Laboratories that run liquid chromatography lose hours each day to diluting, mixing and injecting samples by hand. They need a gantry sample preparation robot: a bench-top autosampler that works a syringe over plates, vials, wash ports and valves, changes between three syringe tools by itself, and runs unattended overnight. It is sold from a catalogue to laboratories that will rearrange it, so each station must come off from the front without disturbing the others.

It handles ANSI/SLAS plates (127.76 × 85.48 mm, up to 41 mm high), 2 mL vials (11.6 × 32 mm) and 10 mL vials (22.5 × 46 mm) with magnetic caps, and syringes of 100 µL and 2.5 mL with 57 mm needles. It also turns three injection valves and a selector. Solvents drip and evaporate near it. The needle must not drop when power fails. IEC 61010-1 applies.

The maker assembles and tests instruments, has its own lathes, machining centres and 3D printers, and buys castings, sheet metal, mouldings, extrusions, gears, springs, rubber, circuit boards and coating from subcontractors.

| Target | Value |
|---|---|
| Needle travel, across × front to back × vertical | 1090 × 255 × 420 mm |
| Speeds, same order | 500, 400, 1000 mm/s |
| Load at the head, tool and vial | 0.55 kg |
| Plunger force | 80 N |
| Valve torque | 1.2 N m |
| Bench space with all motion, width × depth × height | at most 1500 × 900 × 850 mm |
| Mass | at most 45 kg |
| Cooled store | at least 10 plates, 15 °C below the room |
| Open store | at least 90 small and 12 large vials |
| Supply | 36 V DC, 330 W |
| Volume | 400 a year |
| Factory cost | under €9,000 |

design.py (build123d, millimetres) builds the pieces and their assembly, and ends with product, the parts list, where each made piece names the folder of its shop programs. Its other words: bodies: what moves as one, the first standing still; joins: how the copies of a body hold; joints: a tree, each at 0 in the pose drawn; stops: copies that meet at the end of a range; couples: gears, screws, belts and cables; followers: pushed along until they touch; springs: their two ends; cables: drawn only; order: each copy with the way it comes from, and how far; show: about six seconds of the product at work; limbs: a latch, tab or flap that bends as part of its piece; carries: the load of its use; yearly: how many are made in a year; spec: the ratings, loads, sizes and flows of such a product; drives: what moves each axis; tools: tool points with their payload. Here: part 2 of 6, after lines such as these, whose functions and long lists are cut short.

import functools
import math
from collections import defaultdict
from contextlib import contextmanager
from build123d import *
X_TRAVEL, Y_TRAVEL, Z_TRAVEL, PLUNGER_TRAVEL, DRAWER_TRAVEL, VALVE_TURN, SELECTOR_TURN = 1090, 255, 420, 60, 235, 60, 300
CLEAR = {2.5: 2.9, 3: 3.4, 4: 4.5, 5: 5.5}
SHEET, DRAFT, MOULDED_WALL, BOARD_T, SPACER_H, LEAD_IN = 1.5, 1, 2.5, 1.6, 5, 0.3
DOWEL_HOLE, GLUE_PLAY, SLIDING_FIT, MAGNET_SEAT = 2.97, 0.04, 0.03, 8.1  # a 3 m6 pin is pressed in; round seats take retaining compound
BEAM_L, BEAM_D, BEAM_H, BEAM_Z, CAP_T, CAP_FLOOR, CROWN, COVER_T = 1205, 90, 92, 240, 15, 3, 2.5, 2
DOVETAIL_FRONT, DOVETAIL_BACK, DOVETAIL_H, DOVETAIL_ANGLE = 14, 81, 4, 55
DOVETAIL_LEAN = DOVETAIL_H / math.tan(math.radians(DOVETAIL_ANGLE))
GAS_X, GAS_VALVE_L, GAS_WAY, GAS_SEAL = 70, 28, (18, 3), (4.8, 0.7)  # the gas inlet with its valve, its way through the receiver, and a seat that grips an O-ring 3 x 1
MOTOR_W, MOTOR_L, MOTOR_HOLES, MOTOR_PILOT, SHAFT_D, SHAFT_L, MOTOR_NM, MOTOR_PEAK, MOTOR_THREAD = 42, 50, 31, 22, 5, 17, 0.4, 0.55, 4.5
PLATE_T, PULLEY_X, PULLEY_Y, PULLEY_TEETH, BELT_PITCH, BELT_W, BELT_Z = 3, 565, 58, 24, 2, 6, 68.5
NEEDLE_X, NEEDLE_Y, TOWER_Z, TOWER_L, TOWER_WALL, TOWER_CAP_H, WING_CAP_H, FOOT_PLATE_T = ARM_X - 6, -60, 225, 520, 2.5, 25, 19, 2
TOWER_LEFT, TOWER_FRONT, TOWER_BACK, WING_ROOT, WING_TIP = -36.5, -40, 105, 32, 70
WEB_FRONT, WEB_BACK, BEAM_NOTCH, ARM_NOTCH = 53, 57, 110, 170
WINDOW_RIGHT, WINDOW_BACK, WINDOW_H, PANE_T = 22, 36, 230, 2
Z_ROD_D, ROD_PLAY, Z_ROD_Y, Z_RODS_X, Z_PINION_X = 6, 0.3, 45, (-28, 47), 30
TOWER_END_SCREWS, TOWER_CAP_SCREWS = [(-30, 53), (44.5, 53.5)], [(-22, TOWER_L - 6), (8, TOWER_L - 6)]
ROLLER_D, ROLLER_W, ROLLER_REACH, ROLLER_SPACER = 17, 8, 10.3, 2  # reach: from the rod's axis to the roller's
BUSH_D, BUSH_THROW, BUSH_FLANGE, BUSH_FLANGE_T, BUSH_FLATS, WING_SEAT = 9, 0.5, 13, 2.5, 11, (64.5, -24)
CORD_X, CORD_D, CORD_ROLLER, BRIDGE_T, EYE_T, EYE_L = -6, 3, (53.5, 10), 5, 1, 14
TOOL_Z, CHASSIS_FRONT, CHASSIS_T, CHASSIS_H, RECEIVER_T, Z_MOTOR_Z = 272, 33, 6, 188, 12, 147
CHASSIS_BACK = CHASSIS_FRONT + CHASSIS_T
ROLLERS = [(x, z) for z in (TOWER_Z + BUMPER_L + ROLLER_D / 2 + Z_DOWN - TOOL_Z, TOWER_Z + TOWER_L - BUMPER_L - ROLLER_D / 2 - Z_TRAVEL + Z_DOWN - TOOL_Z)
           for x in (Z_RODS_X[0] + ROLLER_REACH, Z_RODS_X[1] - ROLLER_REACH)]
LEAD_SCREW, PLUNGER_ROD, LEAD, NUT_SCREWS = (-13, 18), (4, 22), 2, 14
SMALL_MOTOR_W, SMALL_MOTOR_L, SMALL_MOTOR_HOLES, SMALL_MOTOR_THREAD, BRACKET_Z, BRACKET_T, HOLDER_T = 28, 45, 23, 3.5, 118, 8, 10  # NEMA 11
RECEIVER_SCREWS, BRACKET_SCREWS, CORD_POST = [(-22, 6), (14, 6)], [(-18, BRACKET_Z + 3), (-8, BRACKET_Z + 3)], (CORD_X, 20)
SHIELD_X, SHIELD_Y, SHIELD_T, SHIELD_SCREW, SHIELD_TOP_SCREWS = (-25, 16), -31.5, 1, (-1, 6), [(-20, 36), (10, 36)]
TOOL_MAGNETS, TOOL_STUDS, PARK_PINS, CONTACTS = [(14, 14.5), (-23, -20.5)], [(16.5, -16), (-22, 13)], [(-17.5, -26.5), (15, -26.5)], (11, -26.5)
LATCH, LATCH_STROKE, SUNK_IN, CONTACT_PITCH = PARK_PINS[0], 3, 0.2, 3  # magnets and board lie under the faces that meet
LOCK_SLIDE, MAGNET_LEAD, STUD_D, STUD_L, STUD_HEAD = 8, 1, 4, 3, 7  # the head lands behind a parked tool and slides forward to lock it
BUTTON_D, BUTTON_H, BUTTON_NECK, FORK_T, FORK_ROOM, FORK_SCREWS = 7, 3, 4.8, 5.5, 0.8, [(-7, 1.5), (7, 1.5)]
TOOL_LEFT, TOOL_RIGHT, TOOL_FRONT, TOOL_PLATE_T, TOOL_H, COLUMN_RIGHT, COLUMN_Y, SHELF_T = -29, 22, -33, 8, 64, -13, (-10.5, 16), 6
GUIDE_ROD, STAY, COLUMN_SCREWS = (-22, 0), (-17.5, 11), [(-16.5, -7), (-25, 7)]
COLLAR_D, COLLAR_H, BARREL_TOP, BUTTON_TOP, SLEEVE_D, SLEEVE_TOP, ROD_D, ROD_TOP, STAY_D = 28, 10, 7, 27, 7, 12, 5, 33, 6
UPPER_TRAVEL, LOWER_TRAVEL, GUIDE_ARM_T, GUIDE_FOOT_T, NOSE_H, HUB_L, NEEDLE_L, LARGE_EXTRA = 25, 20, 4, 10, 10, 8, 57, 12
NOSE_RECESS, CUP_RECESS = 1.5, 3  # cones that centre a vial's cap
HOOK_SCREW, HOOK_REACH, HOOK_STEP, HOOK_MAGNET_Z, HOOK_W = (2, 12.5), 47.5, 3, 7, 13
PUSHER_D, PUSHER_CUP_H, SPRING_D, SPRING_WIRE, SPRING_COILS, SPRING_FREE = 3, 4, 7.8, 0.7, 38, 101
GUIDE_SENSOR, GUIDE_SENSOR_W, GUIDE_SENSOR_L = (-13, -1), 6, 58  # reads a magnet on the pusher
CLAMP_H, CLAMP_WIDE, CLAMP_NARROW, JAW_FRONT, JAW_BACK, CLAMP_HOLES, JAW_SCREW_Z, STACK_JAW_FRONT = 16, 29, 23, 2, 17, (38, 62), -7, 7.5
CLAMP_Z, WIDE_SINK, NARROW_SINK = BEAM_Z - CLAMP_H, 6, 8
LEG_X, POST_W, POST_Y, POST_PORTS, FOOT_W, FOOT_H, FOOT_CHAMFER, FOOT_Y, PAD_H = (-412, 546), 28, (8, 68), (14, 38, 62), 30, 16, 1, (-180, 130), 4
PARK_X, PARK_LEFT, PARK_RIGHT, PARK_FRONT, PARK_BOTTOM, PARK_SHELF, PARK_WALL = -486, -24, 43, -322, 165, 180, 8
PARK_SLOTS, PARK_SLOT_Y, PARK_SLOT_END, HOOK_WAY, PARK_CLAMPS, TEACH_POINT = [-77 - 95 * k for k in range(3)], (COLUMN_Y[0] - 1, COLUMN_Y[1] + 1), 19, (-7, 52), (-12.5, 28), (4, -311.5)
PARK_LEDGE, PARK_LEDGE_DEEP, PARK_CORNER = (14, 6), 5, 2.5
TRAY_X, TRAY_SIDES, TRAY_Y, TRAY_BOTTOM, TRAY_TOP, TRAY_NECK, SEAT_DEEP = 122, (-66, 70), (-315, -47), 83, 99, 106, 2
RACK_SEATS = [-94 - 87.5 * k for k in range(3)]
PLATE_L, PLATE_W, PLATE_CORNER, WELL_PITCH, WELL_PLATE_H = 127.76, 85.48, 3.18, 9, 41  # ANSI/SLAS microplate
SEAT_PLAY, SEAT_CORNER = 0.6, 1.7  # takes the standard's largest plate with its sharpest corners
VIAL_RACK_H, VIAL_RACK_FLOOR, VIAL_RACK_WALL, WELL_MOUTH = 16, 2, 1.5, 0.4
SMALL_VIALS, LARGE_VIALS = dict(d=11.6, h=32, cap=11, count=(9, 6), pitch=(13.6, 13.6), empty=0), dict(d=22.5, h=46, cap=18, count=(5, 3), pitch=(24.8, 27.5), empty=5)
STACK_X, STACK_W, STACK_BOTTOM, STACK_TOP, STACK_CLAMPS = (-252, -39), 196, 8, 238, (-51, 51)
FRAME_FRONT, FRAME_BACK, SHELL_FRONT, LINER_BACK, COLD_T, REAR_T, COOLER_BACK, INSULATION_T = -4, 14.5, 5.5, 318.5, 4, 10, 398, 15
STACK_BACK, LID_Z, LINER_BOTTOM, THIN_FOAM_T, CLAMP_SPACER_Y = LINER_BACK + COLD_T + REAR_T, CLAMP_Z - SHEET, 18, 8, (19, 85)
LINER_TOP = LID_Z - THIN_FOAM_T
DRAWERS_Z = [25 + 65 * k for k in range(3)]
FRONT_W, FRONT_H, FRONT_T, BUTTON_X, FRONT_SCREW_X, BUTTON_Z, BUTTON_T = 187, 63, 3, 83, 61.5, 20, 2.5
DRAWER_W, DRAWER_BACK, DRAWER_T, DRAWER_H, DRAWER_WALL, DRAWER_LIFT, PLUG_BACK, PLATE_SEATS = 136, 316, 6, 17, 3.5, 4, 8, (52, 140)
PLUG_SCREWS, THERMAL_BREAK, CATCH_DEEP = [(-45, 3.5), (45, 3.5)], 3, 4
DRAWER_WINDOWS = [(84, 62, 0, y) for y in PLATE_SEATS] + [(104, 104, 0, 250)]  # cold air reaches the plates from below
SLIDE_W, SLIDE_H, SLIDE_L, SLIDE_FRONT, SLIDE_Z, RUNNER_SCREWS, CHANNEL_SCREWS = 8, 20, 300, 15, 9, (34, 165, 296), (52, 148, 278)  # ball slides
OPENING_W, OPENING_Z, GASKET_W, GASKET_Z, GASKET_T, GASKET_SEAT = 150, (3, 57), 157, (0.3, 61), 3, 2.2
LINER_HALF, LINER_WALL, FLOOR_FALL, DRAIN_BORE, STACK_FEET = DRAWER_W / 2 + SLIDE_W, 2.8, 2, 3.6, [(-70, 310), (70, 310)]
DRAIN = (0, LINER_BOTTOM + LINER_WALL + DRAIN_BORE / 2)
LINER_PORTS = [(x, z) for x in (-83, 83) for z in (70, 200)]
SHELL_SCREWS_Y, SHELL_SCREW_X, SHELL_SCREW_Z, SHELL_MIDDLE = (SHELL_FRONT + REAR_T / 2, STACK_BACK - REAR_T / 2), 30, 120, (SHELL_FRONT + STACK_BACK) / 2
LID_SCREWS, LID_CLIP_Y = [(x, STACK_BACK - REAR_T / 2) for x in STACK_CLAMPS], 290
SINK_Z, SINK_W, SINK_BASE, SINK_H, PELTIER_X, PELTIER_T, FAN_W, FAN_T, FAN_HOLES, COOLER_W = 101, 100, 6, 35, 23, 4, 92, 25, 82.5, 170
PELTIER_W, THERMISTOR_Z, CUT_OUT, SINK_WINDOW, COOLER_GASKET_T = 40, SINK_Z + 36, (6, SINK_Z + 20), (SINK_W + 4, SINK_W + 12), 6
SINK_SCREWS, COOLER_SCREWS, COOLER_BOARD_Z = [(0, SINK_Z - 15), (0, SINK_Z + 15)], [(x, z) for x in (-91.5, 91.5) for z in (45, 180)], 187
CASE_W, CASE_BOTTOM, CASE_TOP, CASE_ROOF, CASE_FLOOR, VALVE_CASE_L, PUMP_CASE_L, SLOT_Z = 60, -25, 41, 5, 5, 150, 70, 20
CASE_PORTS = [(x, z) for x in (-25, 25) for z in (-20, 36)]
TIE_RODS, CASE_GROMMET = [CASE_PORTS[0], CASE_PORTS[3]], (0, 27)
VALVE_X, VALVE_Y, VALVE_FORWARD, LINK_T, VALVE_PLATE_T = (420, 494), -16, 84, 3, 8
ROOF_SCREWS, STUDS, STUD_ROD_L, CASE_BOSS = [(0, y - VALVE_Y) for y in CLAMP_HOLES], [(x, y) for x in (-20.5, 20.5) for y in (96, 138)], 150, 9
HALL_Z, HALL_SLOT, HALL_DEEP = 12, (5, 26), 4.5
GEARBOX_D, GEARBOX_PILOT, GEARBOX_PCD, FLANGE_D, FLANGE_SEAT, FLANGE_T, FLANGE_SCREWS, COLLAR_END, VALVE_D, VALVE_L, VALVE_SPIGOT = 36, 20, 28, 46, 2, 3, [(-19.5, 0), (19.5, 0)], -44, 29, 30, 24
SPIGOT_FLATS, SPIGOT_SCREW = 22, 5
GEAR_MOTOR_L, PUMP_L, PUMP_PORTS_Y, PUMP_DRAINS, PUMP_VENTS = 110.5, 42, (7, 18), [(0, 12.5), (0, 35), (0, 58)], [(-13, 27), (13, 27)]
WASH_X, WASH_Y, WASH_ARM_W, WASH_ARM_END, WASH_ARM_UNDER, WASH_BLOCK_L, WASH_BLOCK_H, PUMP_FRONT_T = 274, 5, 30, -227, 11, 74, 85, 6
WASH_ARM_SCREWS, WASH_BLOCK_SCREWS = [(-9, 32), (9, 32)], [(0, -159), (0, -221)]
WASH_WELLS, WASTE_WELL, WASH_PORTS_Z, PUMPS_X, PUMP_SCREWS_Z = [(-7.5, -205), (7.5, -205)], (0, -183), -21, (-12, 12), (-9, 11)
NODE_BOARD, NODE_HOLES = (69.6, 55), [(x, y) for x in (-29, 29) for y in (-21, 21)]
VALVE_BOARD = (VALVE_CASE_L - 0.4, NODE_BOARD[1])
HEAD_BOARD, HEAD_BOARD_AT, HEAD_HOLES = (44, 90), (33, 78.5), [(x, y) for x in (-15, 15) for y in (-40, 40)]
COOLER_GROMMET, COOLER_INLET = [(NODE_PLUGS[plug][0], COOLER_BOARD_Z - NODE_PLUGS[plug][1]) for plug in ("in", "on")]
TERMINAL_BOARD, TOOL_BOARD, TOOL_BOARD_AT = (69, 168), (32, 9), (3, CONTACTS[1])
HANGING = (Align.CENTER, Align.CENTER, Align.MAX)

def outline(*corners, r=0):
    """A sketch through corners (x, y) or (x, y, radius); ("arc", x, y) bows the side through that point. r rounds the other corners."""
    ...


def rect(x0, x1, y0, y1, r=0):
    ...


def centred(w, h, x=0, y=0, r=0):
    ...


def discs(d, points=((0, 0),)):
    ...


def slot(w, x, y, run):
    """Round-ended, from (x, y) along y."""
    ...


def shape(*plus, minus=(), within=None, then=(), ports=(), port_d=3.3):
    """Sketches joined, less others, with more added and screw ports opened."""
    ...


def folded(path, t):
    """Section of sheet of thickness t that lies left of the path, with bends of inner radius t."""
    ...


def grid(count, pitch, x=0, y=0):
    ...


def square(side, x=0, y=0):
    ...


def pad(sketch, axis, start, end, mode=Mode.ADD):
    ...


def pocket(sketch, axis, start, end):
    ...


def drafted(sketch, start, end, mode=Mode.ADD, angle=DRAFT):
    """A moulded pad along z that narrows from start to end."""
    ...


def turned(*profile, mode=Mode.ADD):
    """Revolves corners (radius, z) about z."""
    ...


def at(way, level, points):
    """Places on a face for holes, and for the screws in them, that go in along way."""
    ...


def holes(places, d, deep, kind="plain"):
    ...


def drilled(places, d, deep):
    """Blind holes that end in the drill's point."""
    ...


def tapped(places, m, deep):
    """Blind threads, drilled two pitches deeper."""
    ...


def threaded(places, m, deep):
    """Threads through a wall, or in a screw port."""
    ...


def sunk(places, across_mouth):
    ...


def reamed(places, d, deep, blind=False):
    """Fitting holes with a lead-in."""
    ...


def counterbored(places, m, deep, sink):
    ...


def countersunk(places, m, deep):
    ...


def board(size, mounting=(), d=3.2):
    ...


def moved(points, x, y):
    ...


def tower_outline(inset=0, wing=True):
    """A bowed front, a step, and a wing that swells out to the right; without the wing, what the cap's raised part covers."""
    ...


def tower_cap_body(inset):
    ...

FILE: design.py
def make_tower_cap(drilled_through=True):
    inner = TOWER_BACK - TOWER_WALL
    with BuildPart() as cap:
        add(tower_cap_body(0))
        add(tower_cap_body(MOULDED_WALL), mode=Mode.SUBTRACT)
        for x, _ in TOWER_CAP_SCREWS:  # lugs that reach down inside the rear wall
            drafted(rect(x - 2.45, x + 2.45, inner - 8.3, inner + 0.6), TOWER_CAP_H - 3.5, 0, angle=0.5)
            drafted(rect(x - 2.25, x + 2.25, inner - 8, inner), 0, -11, angle=0.5)
        if drilled_through:
            holes(at("-Y", inner, moved(TOWER_CAP_SCREWS, 0, -TOWER_L)), 1.7, 9)
    return cap.part


def make_window():
    left, front = TOWER_LEFT + TOWER_WALL + 0.05, TOWER_FRONT + TOWER_WALL + 0.2
    with BuildPart() as pane:
        pad(folded([(left, 40), (left, front), (WINDOW_RIGHT + 5.7, front)], PANE_T), "Z", 0, WINDOW_H + 12)
    return pane.part


def make_tower_foot():
    """Holds the rods and the window in, and carries the lower bumpers"""
    way = outline((-45, -55), (WINDOW_RIGHT + 1, -55), (WINDOW_RIGHT + 1, -32), (56.5, -32, 3), (56.5, 29, 1), (53, 33, 1), (53, 40, 1), (28, 40, 1), (28, 51.5, 1), (-10, 51.5, 1), (-10, 40, 1), (-31.5, 40, 1), (-31.5, 36), (-45, 36))
    with BuildPart() as foot:
        pad(shape(tower_outline(), minus=[way, rect(-45, 80, WEB_BACK, 110)]), "Z", -FOOT_PLATE_T, 0)
        countersunk(at("+Z", -FOOT_PLATE_T, TOWER_END_SCREWS), 2.5, FOOT_PLATE_T)
    return foot.part


def make_tower_bridge():
    """Holds the rods down, and carries the upper bumpers and the cord's roller"""
    lug = CORD_X + ROLLER_W / 2 + ROLLER_SPACER
    with BuildPart() as bridge:
        pad(outline((-33.3, 40), (48.5, 40), (48.5, 56), (38, 72), (-33.3, 72), r=2), "Z", 0, BRIDGE_T)
        pad(rect(lug, lug + 7, CORD_ROLLER[0] - 6, CORD_ROLLER[0] + 6), "Z", BRIDGE_T, CORD_ROLLER[1] + 6)
        pocket(rect(CORD_X - 8, lug, 42, 66, 3.2), "Z", 0, BRIDGE_T)
        pocket(rect(8, 24, 60.5, 66.5, 2.2), "Z", 0, BRIDGE_T)
        holes(at("-Z", BRIDGE_T, TOWER_END_SCREWS), CLEAR[2.5], BRIDGE_T)
        threaded(at("+X", lug, [CORD_ROLLER]), 5, 7)
    return bridge.part


# ---------------------------------------------------------------- Z slide and plunger drive

def make_chassis():
    """Its lower right corner is cut away for the park station's wall"""
    step = HEAD_BOARD_AT[1] - HEAD_BOARD[1] / 2
    with BuildPart() as chassis:
        pad(outline((-27, 0), (WINDOW_RIGHT, 0), (WINDOW_RIGHT, step, 5.5), (52, step), (52, CHASSIS_H), (-27, CHASSIS_H), r=2), "Y", CHASSIS_FRONT, CHASSIS_BACK)
        for window in (rect(-20, 8, 28, 88, 6), rect(22, 42, 48, 88, 6), rect(-20, 4, 132, 164, 6), rect(-8, 26, 169, 178.5, 4.5)):
            pocket(window, "Y", CHASSIS_FRONT, CHASSIS_BACK)
        back = lambda points: at("-Y", CHASSIS_BACK, points)
        holes(back([(Z_PINION_X, Z_MOTOR_Z)]), MOTOR_PILOT + 0.1, CHASSIS_T)
        countersunk(back(square(MOTOR_HOLES, Z_PINION_X, Z_MOTOR_Z) + BRACKET_SCREWS), 3, CHASSIS_T)
        countersunk(back(RECEIVER_SCREWS), 4, CHASSIS_T)
        threaded(back(ROLLERS[::2]), 5, CHASSIS_T)
        reamed(back(moved(ROLLERS[1::2], 0, BUSH_THROW)), BUSH_D, CHASSIS_T)
        threaded(back(moved(HEAD_HOLES, *HEAD_BOARD_AT) + [CORD_POST]), 3, CHASSIS_T)
        tapped(at("-Z", CHASSIS_H, SHIELD_TOP_SCREWS), 3, 6)
    return chassis.part


def make_bush_blank():
    r, end = BUSH_D / 2 - 0.02, 0.2 - CHASSIS_T
    with BuildPart() as blank:
        turned((0, end), (r - LEAD_IN, end), (r, end + LEAD_IN), (r, 0), (BUSH_FLANGE / 2, 0), (BUSH_FLANGE / 2, BUSH_FLANGE_T), (0, BUSH_FLANGE_T))
    return blank.part


def make_eccentric_bush():
    """Turned by its flats, it presses a right roller onto the rod; the roller's screw then clamps it. Both are set on the rods' gauge, and locked again through the web"""
    with BuildPart() as bush:
        add(make_bush_blank())
        for side in (-1, 1):
            pocket(rect(side * BUSH_FLATS / 2, side * BUSH_FLANGE, -BUSH_FLANGE, BUSH_FLANGE), "Z", 0, BUSH_FLANGE_T)
        threaded(at("-Z", BUSH_FLANGE_T, [(0, -BUSH_THROW)]), 5, BUSH_FLANGE_T + CHASSIS_T - 0.2)
    return bush.part


def make_roller_spacer():
    """Its nose bears on the inner race only"""
    with BuildPart() as spacer:
        turned((2.6, 0), (BUSH_FLANGE / 2, 0), (BUSH_FLANGE / 2, ROLLER_SPACER - 0.5), (3.9, ROLLER_SPACER - 0.5), (3.9, ROLLER_SPACER), (2.6, ROLLER_SPACER))
    return spacer.part


def make_receiver():
    """Two studs carry the tool and the plunger's force; two magnets, set a little behind the tool's, draw it to the end of its keyholes, and a sprung pin latches it there"""
    with BuildPart() as receiver:
        pad(rect(-31, WINDOW_RIGHT, SHIELD_Y, CHASSIS_FRONT, 3), "Z", 0, RECEIVER_T)
        top = lambda points: at("-Z", RECEIVER_T, points)
        pocket(slot(COLLAR_D + 1, 0, 0, -LOCK_SLIDE), "Z", 0, RECEIVER_T)
        pocket(slot(12, *GUIDE_ROD, -LOCK_SLIDE), "Z", 0, RECEIVER_T)
        holes(top([LEAD_SCREW]), 10.03, 4, "bored")
        sunk(top([LEAD_SCREW]), 10 + 2 * LEAD_IN)
        holes(top([LEAD_SCREW]), 7, RECEIVER_T)
        holes(top([PLUNGER_ROD]), 4.05, 8)
        tapped(at("+Z", 0, TOOL_STUDS), 3, 6)
        holes(top([CONTACTS]), 3.4, RECEIVER_T)
        tapped(top([GAS_WAY]), 5, 6.5)
        holes(at("+Z", 0, [GAS_WAY]), 2, RECEIVER_T / 2)
        holes(at("+Z", 0, [GAS_WAY]), *GAS_SEAL)
        threaded(top([LATCH]), 6, RECEIVER_T)
        holes(at("+Z", 0, moved(TOOL_MAGNETS, 0, MAGNET_LEAD)), MAGNET_SEAT, 3 + SUNK_IN)
        pocket(centred(14, 6, *CONTACTS, 2.2), "Z", 0, 5)
        tapped(at("-Y", CHASSIS_FRONT, RECEIVER_SCREWS), 4, 7.5)
        tapped(at("+Y", SHIELD_Y, [SHIELD_SCREW]), 3, 6)
    return receiver.part


def make_plunger_bracket():
    with BuildPart() as bracket:
        pad(rect(-28.5, 8.3, -5, CHASSIS_FRONT, 2), "Z", 0, BRACKET_T)
        holes(at("-Z", BRACKET_T, [LEAD_SCREW]), MOTOR_PILOT + 0.1, 2.2)
        holes(at("-Z", BRACKET_T, [LEAD_SCREW]), 7, BRACKET_T)
        reamed(at("-Z", BRACKET_T, [GUIDE_ROD]), PUSHER_D + 0.1, BRACKET_T)
        holes(at("-Z", BRACKET_T, [GUIDE_SENSOR]), CLEAR[2.5], BRACKET_T)
        holes(at("+Z", 0, [PLUNGER_ROD]), 4.05, 5)
        counterbored(at("+Z", 0, square(SMALL_MOTOR_HOLES, *LEAD_SCREW)), 2.5, BRACKET_T, 3)
        tapped(at("-Y", CHASSIS_FRONT, moved(BRACKET_SCREWS, 0, -BRACKET_Z)), 3, 7)
    return bracket.part


def make_plunger_holder():
    """Its long eye runs on the guide rod, and meets the bracket at the top of the stroke"""
    eye = BRACKET_Z - BUTTON_TOP - PLUNGER_TRAVEL
    with BuildPart() as holder:
        pad(outline((-10.5, -6, 4), (10.5, -6, 4), (10.5, 7), (8.2, 16, 0), (8.2, 28), (-25, 28), (-25, 11), (-10.5, 9, 5), r=2), "Z", 0, HOLDER_T)
        pad(discs(8, [PLUNGER_ROD]), "Z", HOLDER_T, eye)
        reamed(at("-Z", eye, [PLUNGER_ROD]), 4.1, eye)
        holes(at("-Z", HOLDER_T, [LEAD_SCREW]), 8.1, HOLDER_T)
        threaded(at("-Z", HOLDER_T, grid((2, 1), (NUT_SCREWS, 0), *LEAD_SCREW)), 2.5, HOLDER_T)
        holes(at("-Z", HOLDER_T, FORK_SCREWS), CLEAR[2.5], HOLDER_T)
        holes(at("+Z", 0, [(0, 0)]), MAGNET_SEAT, 3)
    return holder.part


def make_plunger_fork():
    """The syringe's button slides into it as the tool locks, and is pulled by its lip; the magnet, which it shuts in, takes out the play"""
    with BuildPart() as fork:
        pad(rect(-10, 10, -4, 7, 1.5), "Z", -FORK_T, 0)
        pocket(slot(BUTTON_D + 0.4, 0, 0, -LOCK_SLIDE), "Z", -BUTTON_H - FORK_ROOM, 0)
        pocket(slot(BUTTON_NECK + 0.6, 0, 0, -LOCK_SLIDE), "Z", -FORK_T, 0)
        threaded(at("-Z", 0, FORK_SCREWS), 2.5, FORK_T)
    return fork.part


def make_shield():
    with BuildPart() as shield:
        pad(folded([(SHIELD_Y, 0), (SHIELD_Y, CHASSIS_H), (CHASSIS_BACK + 0.5, CHASSIS_H)], SHIELD_T), "X", *SHIELD_X)
        holes(at("-Y", SHIELD_Y, [SHIELD_SCREW]) + at("+Z", CHASSIS_H, SHIELD_TOP_SCREWS), CLEAR[3], SHIELD_T)
    return shield.part


def make_head_board():
    return board(HEAD_BOARD, HEAD_HOLES)


def pusher_end(d):
    with BuildPart() as cup:
        turned((0, 0), (d / 2 - LEAD_IN, 0), (d / 2, LEAD_IN), (d / 2, PUSHER_CUP_H), (0, PUSHER_CUP_H))
        reamed(at("-Z", PUSHER_CUP_H, [(0, 0)]), PUSHER_D + GLUE_PLAY, PUSHER_CUP_H)
    return cup.part


def make_pusher_cup():
    return pusher_end(6)


def make_pusher_foot():
    """Wide enough to land on the rod's head before the tool is locked."""
    return pusher_end(14)


def bar(d, length):
    with BuildPart() as rod:
        pad(discs(d), "Z", 0, length)
    return rod.part


PUSHER_L = BRACKET_Z + BRACKET_T + 2 + PUSHER_CUP_H - ROD_TOP


def make_pusher_spring():
    """It presses the needle guide with 3 to 10 N."""
    return ring(SPRING_D, SPRING_D - 2 * SPRING_WIRE, BRACKET_Z - ROD_TOP - PUSHER_CUP_H)


def make_pusher_rod():
    return bar(PUSHER_D, PUSHER_L)


# ---------------------------------------------------------------- syringe tools

UPPER_GUIDE_Z = -TOOL_H - UPPER_TRAVEL  # top of the upper guide, and of the foot
GUIDE_FOOT_Z = UPPER_GUIDE_Z - GUIDE_ARM_T - LOWER_TRAVEL
SLEEVE_L, GUIDE_ROD_L, STAY_L = SLEEVE_TOP - UPPER_GUIDE_Z + GUIDE_ARM_T, SLEEVE_TOP - GUIDE_FOOT_Z + 7, -TOOL_H + 10 - GUIDE_FOOT_Z + GUIDE_FOOT_T


def make_tool_plate():
    """A liquid tool takes no gas: its plate shuts the head's port."""
    with BuildPart() as plate:
        pad(rect(TOOL_LEFT, TOOL_RIGHT, TOOL_FRONT, 22, 2), "Z", -TOOL_PLATE_T, 0)
        top = lambda points: at("-Z", 0, points)
        threaded(top([(0, 0)]), 16, TOOL_PLATE_T)
        holes(top([GUIDE_ROD]), SLEEVE_D + 0.2, TOOL_PLATE_T)
        for x, y in TOOL_STUDS:  # keyholes
            pocket(shape(slot(STUD_D + 0.1, x, y, LOCK_SLIDE), discs(STUD_HEAD + 0.6, [(x, y + LOCK_SLIDE)])), "Z", -TOOL_PLATE_T, 0)
            pocket(slot(STUD_HEAD + 0.6, x, y, LOCK_SLIDE), "Z", -TOOL_PLATE_T, 0.15 - STUD_L)
        holes(top(TOOL_MAGNETS), MAGNET_SEAT, 3 + SUNK_IN)
        countersunk(top(COLUMN_SCREWS), 2.5, TOOL_PLATE_T)
        pocket(centred(TOOL_BOARD[0] + 1.4, TOOL_BOARD[1] + 1.4, *TOOL_BOARD_AT, 2.2), "Z", -BOARD_T - SUNK_IN, 0)
        pocket(centred(18, 7, TOOL_BOARD_AT[0] - 5, TOOL_BOARD_AT[1], 2.2), "Z", -4.5, 0)
        holes(top([LATCH]), 3.1, TOOL_PLATE_T)  # the head's latch drops in from above, and the long park pin lifts it out
        holes(at("+Z", -TOOL_PLATE_T, PARK_PINS[1:]), 3.1, 4.5)
        sunk(at("+Z", -TOOL_PLATE_T, PARK_PINS), 4.5)
    return plate.part


def make_tool_column():
    front, back = COLUMN_Y
    with BuildPart() as column:
        pad(outline((TOOL_LEFT, front, 1), (13, front, 6), (13, back, 6), (TOOL_LEFT, back, 1)), "Z", -TOOL_H, -TOOL_PLATE_T)
        pocket(rect(COLUMN_RIGHT, 20, -20, 20), "Z", SHELF_T - TOOL_H, -TOOL_PLATE_T)
        for point, d in ((GUIDE_ROD, SLEEVE_D), (STAY, STAY_D)):
            reamed(at("-Z", -TOOL_PLATE_T, [point]), d + SLIDING_FIT, TOOL_H - TOOL_PLATE_T)
        holes(at("+Z", -TOOL_H, [(0, 0)]), 5.2, SHELF_T)  # the needle's hub passes, so that a syringe comes out upward
        tapped(at("-Z", -TOOL_PLATE_T, COLUMN_SCREWS), 2.5, 6)
    return column.part


def make_syringe_collar():
    """Screws into the tool plate and clamps the barrel on the shelf before its own shoulder can seat."""
    r = COLLAR_D / 2
    with BuildPart() as collar:
        turned((6.1, -7), (7.4, -7), (8, -6.4), (8, -1.6), (7.3, -1.6), (7.3, 0.4), (r, 0.4), (r, COLLAR_H - 1), (r - 1, COLLAR_H), (4.2, COLLAR_H), (4.2, BARREL_TOP), (6.1, BARREL_TOP))
    return collar.part


def sleeve(length):
    with BuildPart() as tube:
        pad(discs(SLEEVE_D), "Z", 0, length)
        reamed(at("+Z", 0, [(0, 0)]) + at("-Z", length, [(0, 0)]), ROD_D + SLIDING_FIT, length / 2 + 1)
    return tube.part


def make_guide_sleeve():
    return sleeve(SLEEVE_L)


def make_long_guide_sleeve():
    return sleeve(SLEEVE_L + LARGE_EXTRA)


def guide_rod(length):
    with BuildPart() as rod:
        pad(discs(ROD_D), "Z", 0, length)
        tapped(at("+Z", 0, [(0, 0)]) + at("-Z", length, [(0, 0)]), 3, 7)
    return rod.part


def make_guide_rod():
    return guide_rod(GUIDE_ROD_L)


def make_long_guide_rod():
    return guide_rod(GUIDE_ROD_L + LARGE_EXTRA)


def make_stay():
    """Keeps the guides from turning about their rod when the hook works a drawer."""
    return bar(STAY_D, STAY_L)


def make_long_stay():
    return bar(STAY_D, STAY_L + LARGE_EXTRA)


def make_sleeve_collar():
    bore = (SLEEVE_D + GLUE_PLAY) / 2
    with BuildPart() as collar:
        turned((bore, 0), (5.5, 0), (5.5, SLEEVE_TOP - 1), (4.5, SLEEVE_TOP), (bore, SLEEVE_TOP))
    return collar.part


def make_rod_head():
    top = ROD_TOP - SLEEVE_TOP
    with BuildPart() as head:
        turned((0, -6), (1.1, -6), (1.5, -5.6), (1.5, -1.5), (1.15, -1.5), (1.15, 0), (4, 0), (4, 10), (3.2, 10), (3.2, 12), (4, 12), (4, top - 8), (2.4, top - 8), (2.4, top - 3.5), (4, top - 3.5), (4, top - 1), (3, top), (0, top))
    return head.part


def guide_outline(*rear):
    """Round rod, needle and stay; rear: the corners between the last two."""
    return outline((-28, -5.5, 4), (-15, -4.5, 0), (-7, -4.5, 4), (-4, -7.5, 3), (7.5, -7.5, 6), *rear, (-23.5, COLUMN_Y[1], 4), (-28, 5, 6))


def make_upper_guide():
    with BuildPart() as arm:
        pad(guide_outline((7.5, 7.5, 6), (-12.5, 7.5, 3.2), (-12.5, COLUMN_Y[1], 4)), "Z", -GUIDE_ARM_T, 0)
        for point, d in ((GUIDE_ROD, SLEEVE_D + GLUE_PLAY), (STAY, STAY_D + SLIDING_FIT), ((0, 0), 8 + GLUE_PLAY)):
            reamed(at("-Z", 0, [point]), d, GUIDE_ARM_T)
    return arm.part


def make_guide_cone():
    """The needle's hub sinks into its top."""
    with BuildPart() as cone:
        turned((2.7, 0), (3.7, 0), (4, -0.5), (4, -GUIDE_ARM_T), (5.5, -GUIDE_ARM_T), (5.5, -7), (1.5, -14), (0.5, -14), (0.5, -9.7), (2.7, -8.4))
    return cone.part


def make_guide_foot():
    with BuildPart() as foot:
        pad(guide_outline((7.5, COLUMN_Y[1], 2)), "Z", -GUIDE_FOOT_T, 0)
        pocket(rect(-8, 12, 8.5, 24, 3.2), "Z", -HOOK_STEP, 0)
        top = lambda points: at("-Z", 0, points)
        holes(top([GUIDE_ROD]), ROD_D + 0.05, 7)
        holes(top([GUIDE_ROD]), CLEAR[3], GUIDE_FOOT_T)
        reamed(top([STAY]), STAY_D + GLUE_PLAY, GUIDE_FOOT_T)
        holes(top([(0, 0)]), 11.4, 7)
        reamed(top([(0, 0)]), 9 + GLUE_PLAY, GUIDE_FOOT_T)
        threaded(top([HOOK_SCREW]), 3, GUIDE_FOOT_T)
    return foot.part


def nose_inside(recess, mouth, cap, magnet):
    """From the rim inward: the cone that centres a cap, the magnet's seat, the needle's bore and its funnel. mouth, cap and magnet are radii."""
    floor = recess - NOSE_H
    return (mouth, -NOSE_H), (cap, floor), (magnet, floor), (magnet, floor + 2), (0.5, floor + 2), (0.5, -2), (3.5, -0.2)


def make_guide_nose():
    """Rests on a septum or port; its ring magnet carries 2 mL vials. The needle comes out 41 below its rim."""
    with BuildPart() as nose:
        turned((3.5, 3), (4.2, 3), (4.5, 2.5), (4.5, 0), (6, 0), (7, -1), (7, -NOSE_H), *nose_inside(NOSE_RECESS, 6.5, SMALL_VIALS["cap"] / 2 + 0.1, 4))
    return nose.part


def make_vial_cup():
    """The large tool's nose, for 10 and 20 mL vials. The needle reaches 44 below the cap, to 1 above a 10 mL vial's floor."""
    with BuildPart() as cup:
        turned((3.5, 3), (4.2, 3), (4.5, 2.5), (4.5, 0), (6, 0), (11, -4), (11, -NOSE_H), *nose_inside(CUP_RECESS, 10.3, LARGE_VIALS["cap"] / 2 + 0.1, 6.05))
    return cup.part


def make_drawer_hook():
    """Carries the magnet that pulls a drawer by its button, with about 25 N; the head lets go by sliding it off upward."""
    with BuildPart() as hook:
        pad(folded([(9, 0), (HOOK_REACH, 0), (HOOK_REACH, 17)], SHEET), "X", HOOK_SCREW[0] - HOOK_W / 2, HOOK_SCREW[0] + HOOK_W / 2)
        holes(at("+Z", 0, [HOOK_SCREW]), CLEAR[3], SHEET)
    return hook.part


def make_tool_board():
    return board(TOOL_BOARD)


# ---------------------------------------------------------------- clamps, legs, park station and tray

CLAW_H = DOVETAIL_H - 0.5
CLAW_LEAN = DOVETAIL_LEAN * CLAW_H / DOVETAIL_H


def clamp_section():
    """Its claw hooks behind the beam's dovetail."""
    return outline((JAW_BACK + 1, 0), (JAW_BACK + 1, 3 - CLAMP_H), (JAW_BACK, 3 - CLAMP_H), (JAW_BACK, -CLAMP_H), (DOVETAIL_BACK + 6, -CLAMP_H), (DOVETAIL_BACK + 6, -0.5), (DOVETAIL_BACK + 2.8, -0.5),
                   (DOVETAIL_BACK + 2.8, CLAW_H), (DOVETAIL_BACK - CLAW_LEAN, CLAW_H), (DOVETAIL_BACK, 0))


def jaw_section():
    """Its heel bears on the block, so that the screw draws its claw onto the dovetail."""
    return outline((JAW_FRONT, -0.3, 0.5), (JAW_FRONT, 0.3 - CLAMP_H, 1), (JAW_BACK, 0.3 - CLAMP_H), (JAW_BACK, -0.3), (DOVETAIL_FRONT, -0.3), (DOVETAIL_FRONT, 0), (DOVETAIL_FRONT + CLAW_LEAN, CLAW_H),
                   (DOVETAIL_FRONT - 3.5, CLAW_H), (DOVETAIL_FRONT - 3.5, -0.3))


def clamp_block(width, m, sink):
    with BuildPart() as block:
        pad(clamp_section(), "X", -width / 2, width / 2)
        tapped(at("+Y", JAW_BACK + 1, [(0, JAW_SCREW_Z)]), 4, 11.5)
        counterbored(at("-Z", 0, [(0, y) for y in CLAMP_HOLES]), m, CLAMP_H, sink)
    return block.part


def clamp_jaw(width):
    with BuildPart() as jaw:
        pad(jaw_section(), "X", -width / 2, width / 2)
        counterbored(at("+Y", JAW_FRONT, [(0, JAW_SCREW_Z)]), 4, JAW_BACK - JAW_FRONT, 4.5)
    return jaw.part


def make_wide_clamp():
    return clamp_block(CLAMP_WIDE, 5, WIDE_SINK)


def make_narrow_clamp():
    return clamp_block(CLAMP_NARROW, 4, NARROW_SINK)


def make_wide_jaw():
    return clamp_jaw(CLAMP_WIDE)


def make_narrow_jaw():
    return clamp_jaw(CLAMP_NARROW)


def make_stack_jaw():
    """Faced thinner, so that it has room to open behind a stack's frame"""
    with BuildPart() as jaw:
        pad(shape(jaw_section(), minus=[rect(0, STACK_JAW_FRONT, -CLAMP_H, 0)]), "X", -CLAMP_WIDE / 2, CLAMP_WIDE / 2)
        holes(at("+Y", STACK_JAW_FRONT, [(0, JAW_SCREW_Z)]), CLEAR[4], JAW_BACK - STACK_JAW_FRONT)
    return jaw.part


def post_section():
    half, (front, back), ports = POST_W / 2, POST_Y, [(0, y) for y in POST_PORTS]
    ribs = [centred(POST_W - 1, 2.5, *ports[1]), discs(9.6, ports)]
    return shape(rect(-half, half, front, back, 2), minus=[rect(2.5 - half, half - 2.5, front + 2.5, back - 2.5, 1)], then=ribs, ports=ports, port_d=4.2)


def post(length):
    with BuildPart() as tube:
        pad(post_section(), "Z", 0, length)
        threaded(at("+Z", 0, [(0, y) for y in POST_PORTS]) + at("-Z", length, [(0, y) for y in CLAMP_HOLES]), 5, 13)
    return tube.part


def make_leg():
    return post(CLAMP_Z - FOOT_H - PAD_H)


def make_tray_post():
    return post(CLAMP_Z - TRAY_NECK)


def make_foot():
    with BuildPart() as foot:
        pad(rect(-FOOT_W / 2, FOOT_W / 2, *FOOT_Y, 4), "Z", 0, FOOT_H)
        chamfer(foot.edges().group_by(Axis.Z)[-1], FOOT_CHAMFER)
        counterbored(at("+Z", 0, [(0, y) for y in POST_PORTS]), 5, FOOT_H, 6)
    return foot.part


def park_slot(y):
    """A tool lies on the shelf before and behind its column; the drawer hook goes down the narrow way."""
    (front, back), (left, far) = PARK_SLOT_Y, HOOK_WAY
    return outline(*moved([(PARK_LEFT - 10, front), (PARK_SLOT_END, front), (PARK_SLOT_END, far), (left, far), (left, back), (PARK_LEFT - 10, back)], 0, y), r=3.2)


def make_park_station():
    """x from the line of its needles, z from the bench."""
    wall = PARK_RIGHT - PARK_WALL
    with BuildPart() as park:
        pad(outline((PARK_LEFT, PARK_FRONT, 4), (PARK_RIGHT, PARK_FRONT, 0), (PARK_RIGHT, 84, 3), (PARK_LEFT, 84, 3)), "Z", PARK_BOTTOM, CLAMP_Z)
        pocket(rect(PARK_LEFT - 20, wall, PARK_FRONT - 20, JAW_FRONT, 10.5), "Z", PARK_SHELF, CLAMP_Z)
        pocket(outline((JAW_FRONT, CLAMP_Z), (JAW_FRONT - 4, CLAMP_Z - 2.2), (PARK_FRONT, 199, 7), (PARK_FRONT, PARK_SHELF + 2), (PARK_FRONT - 5, PARK_SHELF + 2), (PARK_FRONT - 5, CLAMP_Z)), "X", PARK_LEFT, PARK_RIGHT)
        pocket(rect(PARK_LEFT + 4, PARK_RIGHT - 4, 8, 78, 10.5), "Z", PARK_BOTTOM, CLAMP_Z - 8)
        for y in PARK_SLOTS:
            pocket(park_slot(y), "Z", PARK_BOTTOM, PARK_SHELF)
            mouth = y + PARK_SLOT_Y[0]
            fillet([edge for edge in park.edges().filter_by(Axis.Z) if edge.center().X < PARK_LEFT + 0.1 and abs(edge.center().Y - y) < 20], PARK_CORNER)
            pocket(rect(PARK_LEFT - 12, PARK_LEFT + PARK_LEDGE[0], mouth - PARK_LEDGE[1], mouth + 12, 5.5), "Z", PARK_SHELF - PARK_LEDGE_DEEP, PARK_SHELF)
            drilled(at("-Z", PARK_SHELF - PARK_LEDGE_DEEP, [(PARK_LEFT + 4, mouth - PARK_LEDGE[1] / 2)]), 2.5, 3)
            reamed(at("-Z", PARK_SHELF, moved(PARK_PINS, 0, y)), DOWEL_HOLE, PARK_SHELF - PARK_BOTTOM)
        holes(at("-Z", PARK_SHELF, [TEACH_POINT]), 16, 2)
        threaded(at("-Z", CLAMP_Z, [(x, y) for x in PARK_CLAMPS for y in CLAMP_HOLES]), 4, 8)
    return park.part


def make_teach_disc():
    """The needle guide finds its rings when the station's place is taught."""
    with BuildPart() as disc:
        turned((2, 0), (7.95, 0), (7.95, 2), (5, 2), (5, 1.2), (2, 1.2))
    return disc.part


def plate_seat(y):
    return centred(PLATE_L + SEAT_PLAY, PLATE_W + SEAT_PLAY, 0, y, SEAT_CORNER)


def make_tray():
    (left, right), (front, back) = TRAY_SIDES, TRAY_Y
    with BuildPart() as tray:
        pad(outline((left, front), (right, front), (right, back), (16, back, 8.5), (16, POST_Y[1] + 2), (-16, POST_Y[1] + 2), (-16, back, 8.5), (left, back), r=3), "Z", TRAY_BOTTOM, TRAY_TOP)
        pad(rect(-16, 16, back + 12, POST_Y[1] + 2, 3), "Z", TRAY_TOP, TRAY_NECK)
        pocket(rect(38, 50, front - 10, front + 4, 3.2), "Z", TRAY_BOTTOM, TRAY_TOP)
        pocket(rect(-4, 6, front - 10, front + 10), "Z", TRAY_TOP - 4, TRAY_TOP)
        pocket(rect(left + 28, 44, front - 10, front + 20, 3.2), "Z", TRAY_BOTTOM, TRAY_BOTTOM + 3)
        for y in RACK_SEATS:
            pocket(plate_seat(y), "Z", TRAY_TOP - SEAT_DEEP, TRAY_TOP)
            pocket(centred(100, 56, 0, y + 8, 8.5), "Z", TRAY_BOTTOM, TRAY_TOP)
            pocket(rect(left - 1, right + 1, y - 38, y - 24), "Z", TRAY_BOTTOM, TRAY_BOTTOM + 4)
        counterbored(at("+Z", TRAY_BOTTOM, [(0, y) for y in POST_PORTS]), 5, TRAY_NECK - TRAY_BOTTOM, TRAY_NECK - TRAY_BOTTOM - 10)
    return tray.part

def vial_rack(vials, inner_core, edge_core, corner_core):
    """A microplate's footprint; cored from below between the wells, along the edges and in the corners."""
    (nx, ny), (px, py), deep = vials["count"], vials["pitch"], VIAL_RACK_H - VIAL_RACK_FLOOR
    inside = lambda side, core: side - 2 * VIAL_RACK_WALL - core
    edges = grid((nx - 1, 2), (px, inside(PLATE_W, edge_core))) + grid((2, ny - 1), (inside(PLATE_L, edge_core), py))
    corners = grid((2, 2), (inside(PLATE_L, corner_core) - 1, inside(PLATE_W, corner_core) - 1))
    with BuildPart() as rack:
        drafted(centred(PLATE_L, PLATE_W, r=4.5), 0, VIAL_RACK_H)
        with Locations(*[(x, y, VIAL_RACK_H) for x, y in grid((nx, ny), (px, py))]):
            Cone(vials["d"] / 2 + 0.15, vials["d"] / 2 + 0.35, deep, align=HANGING, mode=Mode.SUBTRACT)
            Cone(vials["d"] / 2 + 0.25, vials["d"] / 2 + 0.35 + WELL_MOUTH, 1, align=HANGING, mode=Mode.SUBTRACT)  # lead-in for a vial that is put back
        for d, points in ((inner_core, grid((nx - 1, ny - 1), (px, py))), (edge_core, edges), (corner_core, corners)):
            with Locations(*at("+Z", 0, points)):
                Cone(d / 2 - 0.2, d / 2, deep, align=HANGING, mode=Mode.SUBTRACT)
    return rack.part


def make_small_vial_rack():
    return vial_rack(SMALL_VIALS, 4.2, 3.8, 2.8)


def make_large_vial_rack():
    return vial_rack(LARGE_VIALS, 10.5, 6.8, 5)


# ---------------------------------------------------------------- drawer stacks

SLIDES_Z = [z + DRAWER_LIFT + SLIDE_Z for z in DRAWERS_Z]


def liner_section():
    """The cold box: a ledge for each slide, and a floor that falls to the drain in its middle"""
    half, floor, roof = LINER_HALF, LINER_BOTTOM + LINER_WALL, LINER_TOP - LINER_WALL
    room = outline((0, floor), (half, floor + FLOOR_FALL, 1), (half, roof, 1), (-half, roof, 1), (-half, floor + FLOOR_FALL, 1))
    pads = [rect(x - 6, x + 6, LINER_TOP - 6, LINER_TOP - 1, 1) for x in STACK_CLAMPS]
    ledges = [rect(side * (half - 2), side * (half + 1), z - SLIDE_H / 2 - 2, z - SLIDE_H / 2) for side in (-1, 1) for z in SLIDES_Z]
    bosses = [rect(math.copysign(half + 0.5, x), x + math.copysign(4.2, x), z - 4.2, z + 4.2, 2) for x, z in LINER_PORTS]
    return shape(rect(-half - LINER_WALL, half + LINER_WALL, LINER_BOTTOM, LINER_TOP, 3), minus=[room], then=pads + ledges + bosses, ports=LINER_PORTS)


def channel_screws(z):
    """Through the liner's two walls into one drawer's slides."""
    points = [(y, z) for y in CHANNEL_SCREWS]
    return at("+X", -LINER_HALF - LINER_WALL, points), at("-X", LINER_HALF + LINER_WALL, points)


def make_stack_liner():
    """Both ends and the screws in its walls are bedded in silicone, so that water leaves only by the drain."""
    with BuildPart() as liner:
        pad(liner_section(), "Y", FRAME_BACK, LINER_BACK)
        threaded(at("+Y", FRAME_BACK, LINER_PORTS) + at("-Y", LINER_BACK, LINER_PORTS), 4, 14)
        threaded(at("-Z", LINER_TOP, [(x, y) for x in STACK_CLAMPS for y in CLAMP_HOLES]), 5, 6)
        holes([place for z in SLIDES_Z for wall in channel_screws(z) for place in wall], CLEAR[3], LINER_WALL)
    return liner.part


def make_clamp_spacer():
    """Keeps the cold liner apart from the clamp and the beam"""
    with BuildPart() as spacer:
        pad(rect(-CLAMP_WIDE / 2, CLAMP_WIDE / 2, *CLAMP_SPACER_Y, 2), "Z", 0, THIN_FOAM_T)
        holes(at("-Z", THIN_FOAM_T, [(0, y) for y in CLAMP_HOLES]), CLEAR[5], THIN_FOAM_T)
    return spacer.part


CATCHES = [(side * BUTTON_X, z + BUTTON_Z) for z in DRAWERS_Z for side in (-1, 1)]  # magnets behind the buttons keep the drawers shut


def drawer_opening(z, play=0):
    return rect(play - OPENING_W / 2, OPENING_W / 2 - play, z + OPENING_Z[0] + play, z + OPENING_Z[1] - play, 3.2 - play)


def gasket_outline(z, play=0):
    return rect(play - GASKET_W / 2, GASKET_W / 2 - play, z + GASKET_Z[0] + play, z + GASKET_Z[1] - play, 5)


def make_drawer_gasket():
    """Soft foam in the frame's rebate; the drawer's front squeezes it by a quarter, with about 5 N"""
    with BuildPart() as gasket:
        pad(shape(gasket_outline(0, 0.1), minus=[drawer_opening(0)]), "Y", -GASKET_T, 0)
    return gasket.part


def make_stack_frame():
    half = STACK_W / 2
    with BuildPart() as frame:
        pad(rect(-half, half, STACK_BOTTOM, STACK_TOP, 3), "Y", FRAME_FRONT, SHELL_FRONT)
        pad(rect(SHEET - half, half - SHEET, STACK_BOTTOM + SHEET, STACK_TOP, 2), "Y", SHELL_FRONT, FRAME_BACK)
        pocket(rect(-half, half, TOWER_Z - 4, STACK_TOP), "Y", FRAME_FRONT, FRAME_FRONT + 2.5)
        for z in DRAWERS_Z:
            pocket(drawer_opening(z), "Y", FRAME_FRONT, FRAME_BACK)
            pocket(gasket_outline(z), "Y", FRAME_FRONT, FRAME_FRONT + GASKET_SEAT)
            pocket(discs(60, [(side * (half + 24), z + FRONT_H / 2) for side in (-1, 1)]), "Y", FRAME_FRONT, FRAME_FRONT + 6)  # finger scoops
        for x in STACK_CLAMPS:
            pocket(rect(x - 19, x + 19, CLAMP_Z - 0.5, STACK_TOP + 10, 3.2), "Y", JAW_FRONT - 0.5, FRAME_BACK)
        holes(at("+Y", FRAME_FRONT, [(x, BEAM_Z + JAW_SCREW_Z) for x in STACK_CLAMPS]), 7.4, 6)
        holes(at("+Y", FRAME_FRONT, CATCHES), MAGNET_SEAT, CATCH_DEEP)
        counterbored(at("+Y", FRAME_FRONT, LINER_PORTS), 4, FRAME_BACK - FRAME_FRONT, 8.5)
        tapped(sum(shell_screws(SHELL_SCREWS_Y[0]), []), 3, 8)
    return frame.part


def make_stack_side():
    """One side and half of the floor, about the shell's middle; turned round, it is the other side."""
    half, length, ends = STACK_W / 2, STACK_BACK - SHELL_FRONT, [y - SHELL_MIDDLE for y in SHELL_SCREWS_Y]
    with BuildPart() as side:
        pad(folded([(-half, STACK_TOP - 1), (-half, STACK_BOTTOM), (-0.3, STACK_BOTTOM)], SHEET), "Y", -length / 2, length / 2)
        holes(at("+X", -half, [(y, SHELL_SCREW_Z) for y in ends]) + at("+Z", STACK_BOTTOM, [(-SHELL_SCREW_X, y) for y in ends]), CLEAR[3], SHEET)
    return side.part


def shell_screws(y, skin=0):
    """Into the frame or the back: one through each side, and one through each half of the floor."""
    half = STACK_W / 2 - SHEET + skin
    return at("+X", -half, [(y, SHELL_SCREW_Z)]), at("-X", half, [(y, SHELL_SCREW_Z)]), at("+Z", STACK_BOTTOM + SHEET - skin, [(-SHELL_SCREW_X, y), (SHELL_SCREW_X, y)])


def make_stack_lid():
    half = STACK_W / 2 - SHEET - 0.3
    with BuildPart() as lid:
        pad(rect(-half, half, FRAME_BACK, STACK_BACK, 1), "Z", 0, SHEET)
        holes(at("+Z", 0, [(x, y) for x in STACK_CLAMPS for y in CLAMP_HOLES]), CLEAR[5], SHEET)
        holes(at("+Z", 0, LID_SCREWS), CLEAR[3], SHEET)
    return lid.part


def make_insulation():
    with BuildPart() as panel:
        pad(rect(FRAME_BACK + 0.5, LINER_BACK - 0.5, STACK_BOTTOM + 3.2, LID_Z - 0.2), "X", -INSULATION_T / 2, INSULATION_T / 2)
    return panel.part


def thin_insulation(*notches):
    half = STACK_W / 2 - SHEET - INSULATION_T - 0.3
    with BuildPart() as panel:
        pad(shape(rect(-half, half, FRAME_BACK + 0.5, LINER_BACK - 0.5), minus=notches), "Z", 0, THIN_FOAM_T)
    return panel.part


def make_floor_insulation():
    return thin_insulation()


def make_roof_insulation():
    return thin_insulation(*[rect(x - CLAMP_WIDE / 2 - 0.5, x + CLAMP_WIDE / 2 + 0.5, 0, CLAMP_SPACER_Y[1] + 0.5) for x in STACK_CLAMPS])


def make_cold_plate():
    with BuildPart() as plate:
        pad(rect(-89, 89, LINER_BOTTOM - 3, LINER_TOP, 3), "Y", 0, COLD_T)
        holes(at("+Y", 0, LINER_PORTS), CLEAR[4], COLD_T)
        threaded(at("+Y", 0, SINK_SCREWS), 3, COLD_T)
        threaded(at("+Y", 0, [DRAIN]), 6, COLD_T)
    return plate.part


def make_cooler_gasket():
    """Closed-cell foam that the heat sink squeezes round the modules and their leads: no room air reaches them or the cold plate"""
    with BuildPart() as gasket:
        pad(shape(centred(SINK_WINDOW[0] - 0.2, SINK_WINDOW[1] - 0.2, 0, SINK_Z, 4.2), minus=[centred(2 * PELTIER_X + PELTIER_W + 1, PELTIER_W + 1, 0, SINK_Z), centred(8, 8, 0, THERMISTOR_Z)]), "Y", 0, COOLER_GASKET_T)
    return gasket.part


def make_stack_back():
    half = STACK_W / 2 - SHEET
    with BuildPart() as back:
        pad(rect(-half, half, STACK_BOTTOM + SHEET, LID_Z, 2), "Y", 0, REAR_T)
        pocket(centred(*SINK_WINDOW, 0, SINK_Z, 4.2), "Y", 0, REAR_T)
        counterbored(at("-Y", REAR_T, LINER_PORTS), 4, REAR_T, 4.5)
        holes(at("+Y", 0, [DRAIN]), 9, REAR_T)
        threaded(at("+Y", 0, COOLER_SCREWS + moved(NODE_HOLES, 0, COOLER_BOARD_Z)), 3, REAR_T)
        tapped(sum(shell_screws(REAR_T / 2), at("-Z", LID_Z, [(x, REAR_T / 2) for x, _ in LID_SCREWS])), 3, 8)
    return back.part


def make_cooler_cover():
    """The fan draws through the slots and blows out at top and bottom"""
    half, edge, back = COOLER_W / 2 - SHEET, STACK_W / 2 - 1, COOLER_BACK - STACK_BACK - SHEET
    with BuildPart() as cover:
        pad(folded([(-edge, 0), (-half, 0), (-half, back), (half, back), (half, 0), (edge, 0)], SHEET), "Z", 22, LID_Z)
        holes(at("+Y", 0, COOLER_SCREWS), CLEAR[3], SHEET)
        holes(at("+Y", back, square(FAN_HOLES, 0, SINK_Z)), CLEAR[4], SHEET)
        holes(at("+Y", back, [COOLER_GROMMET]), 8, SHEET)
        holes(at("+Y", back, [COOLER_INLET]), 8.3, SHEET)
        for _, z in grid((1, 10), (0, 8)):
            pocket(centred(2 * round(math.sqrt(44 ** 2 - z ** 2)), 5, 0, SINK_Z + z, 2.4), "Y", back, back + SHEET)
    return cover.part


def drawer_section():
    side = [(DRAWER_W / 2, 0), (DRAWER_W / 2, DRAWER_H), (DRAWER_W / 2 - DRAWER_WALL, DRAWER_H), (DRAWER_W / 2 - DRAWER_WALL, DRAWER_T)]
    return outline(*side, *[(-x, z) for x, z in side[::-1]])


def runner_screws(skin=0):
    points = [(y, SLIDE_Z) for y in RUNNER_SCREWS]
    return at("+X", -DRAWER_W / 2 - skin, points), at("-X", DRAWER_W / 2 + skin, points)


def make_drawer():
    """A channel between two ball slides. It ends short of the front, which the plug keeps from the cold."""
    with BuildPart() as drawer:
        pad(drawer_section(), "Y", FRAME_FRONT + THERMAL_BREAK, DRAWER_BACK)
        pocket(rect(-DRAWER_W, DRAWER_W, FRAME_FRONT, PLUG_BACK + 0.5), "Z", DRAWER_T, DRAWER_H)
        for y in PLATE_SEATS:
            pocket(plate_seat(y), "Z", DRAWER_T / 2, DRAWER_T)
        for window in DRAWER_WINDOWS:
            pocket(centred(*window, 8.5), "Z", 0, DRAWER_T)
        countersunk(at("+Z", 0, PLUG_SCREWS), 3, DRAWER_T)
        threaded(sum(runner_screws(), []), 3, DRAWER_WALL)
    return drawer.part


def make_drawer_plug():
    """Fills the frame's opening and carries the front"""
    with BuildPart() as plug:
        pad(drawer_opening(-DRAWER_LIFT, 1), "Y", FRAME_FRONT, PLUG_BACK)
        pocket(rect(-OPENING_W, OPENING_W, -1, DRAWER_T), "Y", FRAME_FRONT + THERMAL_BREAK, PLUG_BACK)
        threaded(at("+Y", FRAME_FRONT, [(side * FRONT_SCREW_X, BUTTON_Z - DRAWER_LIFT) for side in (-1, 1)]), 3, PLUG_BACK - FRAME_FRONT)
        tapped(at("+Z", DRAWER_T, PLUG_SCREWS), 3, 8)
    return plug.part


def make_drawer_front():
    with BuildPart() as front:
        pad(rect(-FRONT_W / 2, FRONT_W / 2, 0, FRONT_H, 3), "Y", -FRONT_T, 0)
        countersunk(at("+Y", -FRONT_T, [(side * FRONT_SCREW_X, BUTTON_Z) for side in (-1, 1)]), 3, FRONT_T)
        threaded(at("+Y", -FRONT_T, [(side * BUTTON_X, BUTTON_Z) for side in (-1, 1)]), 3, FRONT_T)
    return front.part


def make_drawer_button():
    with BuildPart() as button:
        turned((0, 0), (7.5, 0), (7.5, BUTTON_T - 0.6), (6.9, BUTTON_T), (0, BUTTON_T))
        countersunk(at("-Z", BUTTON_T, [(0, 0)]), 3, BUTTON_T)
    return button.part


# ---------------------------------------------------------------- valve drives and wash station

def case_outline():
    half = CASE_W / 2
    return outline(*[(side * x, z) for side in (1, -1) for x, z in ((half - 3, CASE_BOTTOM), (half, CASE_BOTTOM + 3), (half, CASE_TOP - 3), (half - 3, CASE_TOP))[::side]], r=2)


def case_section():
    """Bosses in the corners for screw ports and studs, and a card slot in each side"""
    inner, roof, floor, boss, low, high = CASE_W / 2 - 2.2, CASE_TOP - CASE_ROOF, CASE_BOTTOM + CASE_FLOOR, 17, CASE_BOTTOM + CASE_BOSS, CASE_TOP - CASE_BOSS
    side = [(boss, floor, 1), (boss, low, 1), (inner, low, 1), (inner, SLOT_Z - 2.2), (inner - 2, SLOT_Z - 2.2), (inner - 2, SLOT_Z - 0.1), (inner, SLOT_Z - 0.1), (inner, SLOT_Z + BOARD_T + 0.2), (inner - 2, SLOT_Z + BOARD_T + 0.2),
            (inner - 2, SLOT_Z + BOARD_T + 2.3), (inner, SLOT_Z + BOARD_T + 2.3), (inner, high, 1), (boss, high, 1), (boss, roof + 2.5, 1), (7, roof + 2.5, 1), (7, roof, 1)]
    return shape(case_outline(), minus=[outline(*side, *[(-x, *rest) for x, *rest in side[::-1]])], ports=CASE_PORTS)


def make_valve_case():
    with BuildPart() as case:
        pad(case_section(), "Y", 0, VALVE_CASE_L)
        threaded(at("-Z", CASE_TOP, ROOF_SCREWS), 4, CASE_ROOF)
        holes(at("-Z", CASE_TOP, STUDS) + at("+Z", CASE_BOTTOM, STUDS), CLEAR[3], CASE_BOSS)
        threaded(at("+Z", CASE_BOTTOM, moved(STUDS, 0, -VALVE_FORWARD)), 3, CASE_BOSS)
    return case.part


def make_link_plate():
    with BuildPart() as link:
        pad(rect(-25.5, 25.5, 14, VALVE_CASE_L - 6, 5), "Z", 0, LINK_T)
        holes(at("+Z", 0, ROOF_SCREWS), CLEAR[4], LINK_T)
        holes(at("+Z", 0, STUDS), CLEAR[3], LINK_T)
        holes(at("+Z", 0, [(x, 20) for x, _ in STUDS[::2]]), CLEAR[5], LINK_T)
    return link.part


GEARBOX_SCREWS = square(GEARBOX_PCD / math.sqrt(2))


def make_valve_plate():
    seat = FLANGE_SEAT - VALVE_PLATE_T
    with BuildPart() as plate:
        pad(case_outline(), "Y", -VALVE_PLATE_T, 0)
        holes(at("+Y", -VALVE_PLATE_T, [(0, 0)]), FLANGE_D + 1, FLANGE_SEAT)
        holes(at("+Y", seat, [(0, 0)]), GEARBOX_PILOT + 0.1, -seat)
        countersunk(at("+Y", seat, GEARBOX_SCREWS), 3, -seat)
        threaded(at("+Y", seat, FLANGE_SCREWS), 3, -seat)
        holes(at("+Y", -VALVE_PLATE_T, [(-22, 24)]), 4.5, VALVE_PLATE_T)  # the board's lamp shows through it
        tapped(at("-Y", 0, TIE_RODS), 3, 5)
        pocket(slot(HALL_SLOT[0], 0, 0, HALL_SLOT[1]), "Y", -HALL_DEEP, 0)  # for the index switch and its lead
    return plate.part


def make_valve_collar():
    """Along z from the back of its flange."""
    top = FLANGE_SEAT - VALVE_PLATE_T - COLLAR_END
    with BuildPart() as collar:
        turned((11, 0), (FLANGE_D / 2, 0), (FLANGE_D / 2, FLANGE_T), (15, FLANGE_T), (15, top - 0.5), (14.5, top), (VALVE_SPIGOT / 2, top), (VALVE_SPIGOT / 2, top - 11), (11, top - 11))
        countersunk(at("-Z", FLANGE_T, FLANGE_SCREWS), 3, FLANGE_T)
        threaded(at("+Y", -15, [(0, top - SPIGOT_SCREW)]) + at("-Y", 15, [(0, top - SPIGOT_SCREW)]), 3, 5)
    return collar.part


def case_plate(screws, others=(), t=PLATE_T):
    with BuildPart() as plate:
        pad(case_outline(), "Y", 0, t)
        for points, d in (screws, *others):
            holes(at("+Y", 0, points), d, t)
    return plate.part


def make_valve_back():
    return case_plate((TIE_RODS, CLEAR[3]), [([CASE_GROMMET], 8)])


def make_valve_board():
    return board(VALVE_BOARD, [(y - VALVE_CASE_L / 2, x) for x, y in STUDS], 4)


def make_pump_case():
    with BuildPart() as case:
        pad(case_section(), "Y", 0, PUMP_CASE_L)
        threaded(at("+Y", 0, CASE_PORTS) + at("-Y", PUMP_CASE_L, CASE_PORTS), 4, 10)
        threaded(at("-Z", CASE_TOP, [(0, y - WASH_Y) for y in CLAMP_HOLES]), 5, CASE_ROOF)
        threaded(at("+Z", CASE_BOTTOM, [(x, y) for x in PUMPS_X for y in PUMP_PORTS_Y]), 5, CASE_FLOOR)
        holes(at("+Z", CASE_BOTTOM, PUMP_DRAINS), 6, CASE_FLOOR)  # a leak and its vapour run out below, away from the board
    return case.part


def make_pump_front():
    return case_plate((CASE_PORTS, CLEAR[4]), [(WASH_ARM_SCREWS, CLEAR[4])], PUMP_FRONT_T)
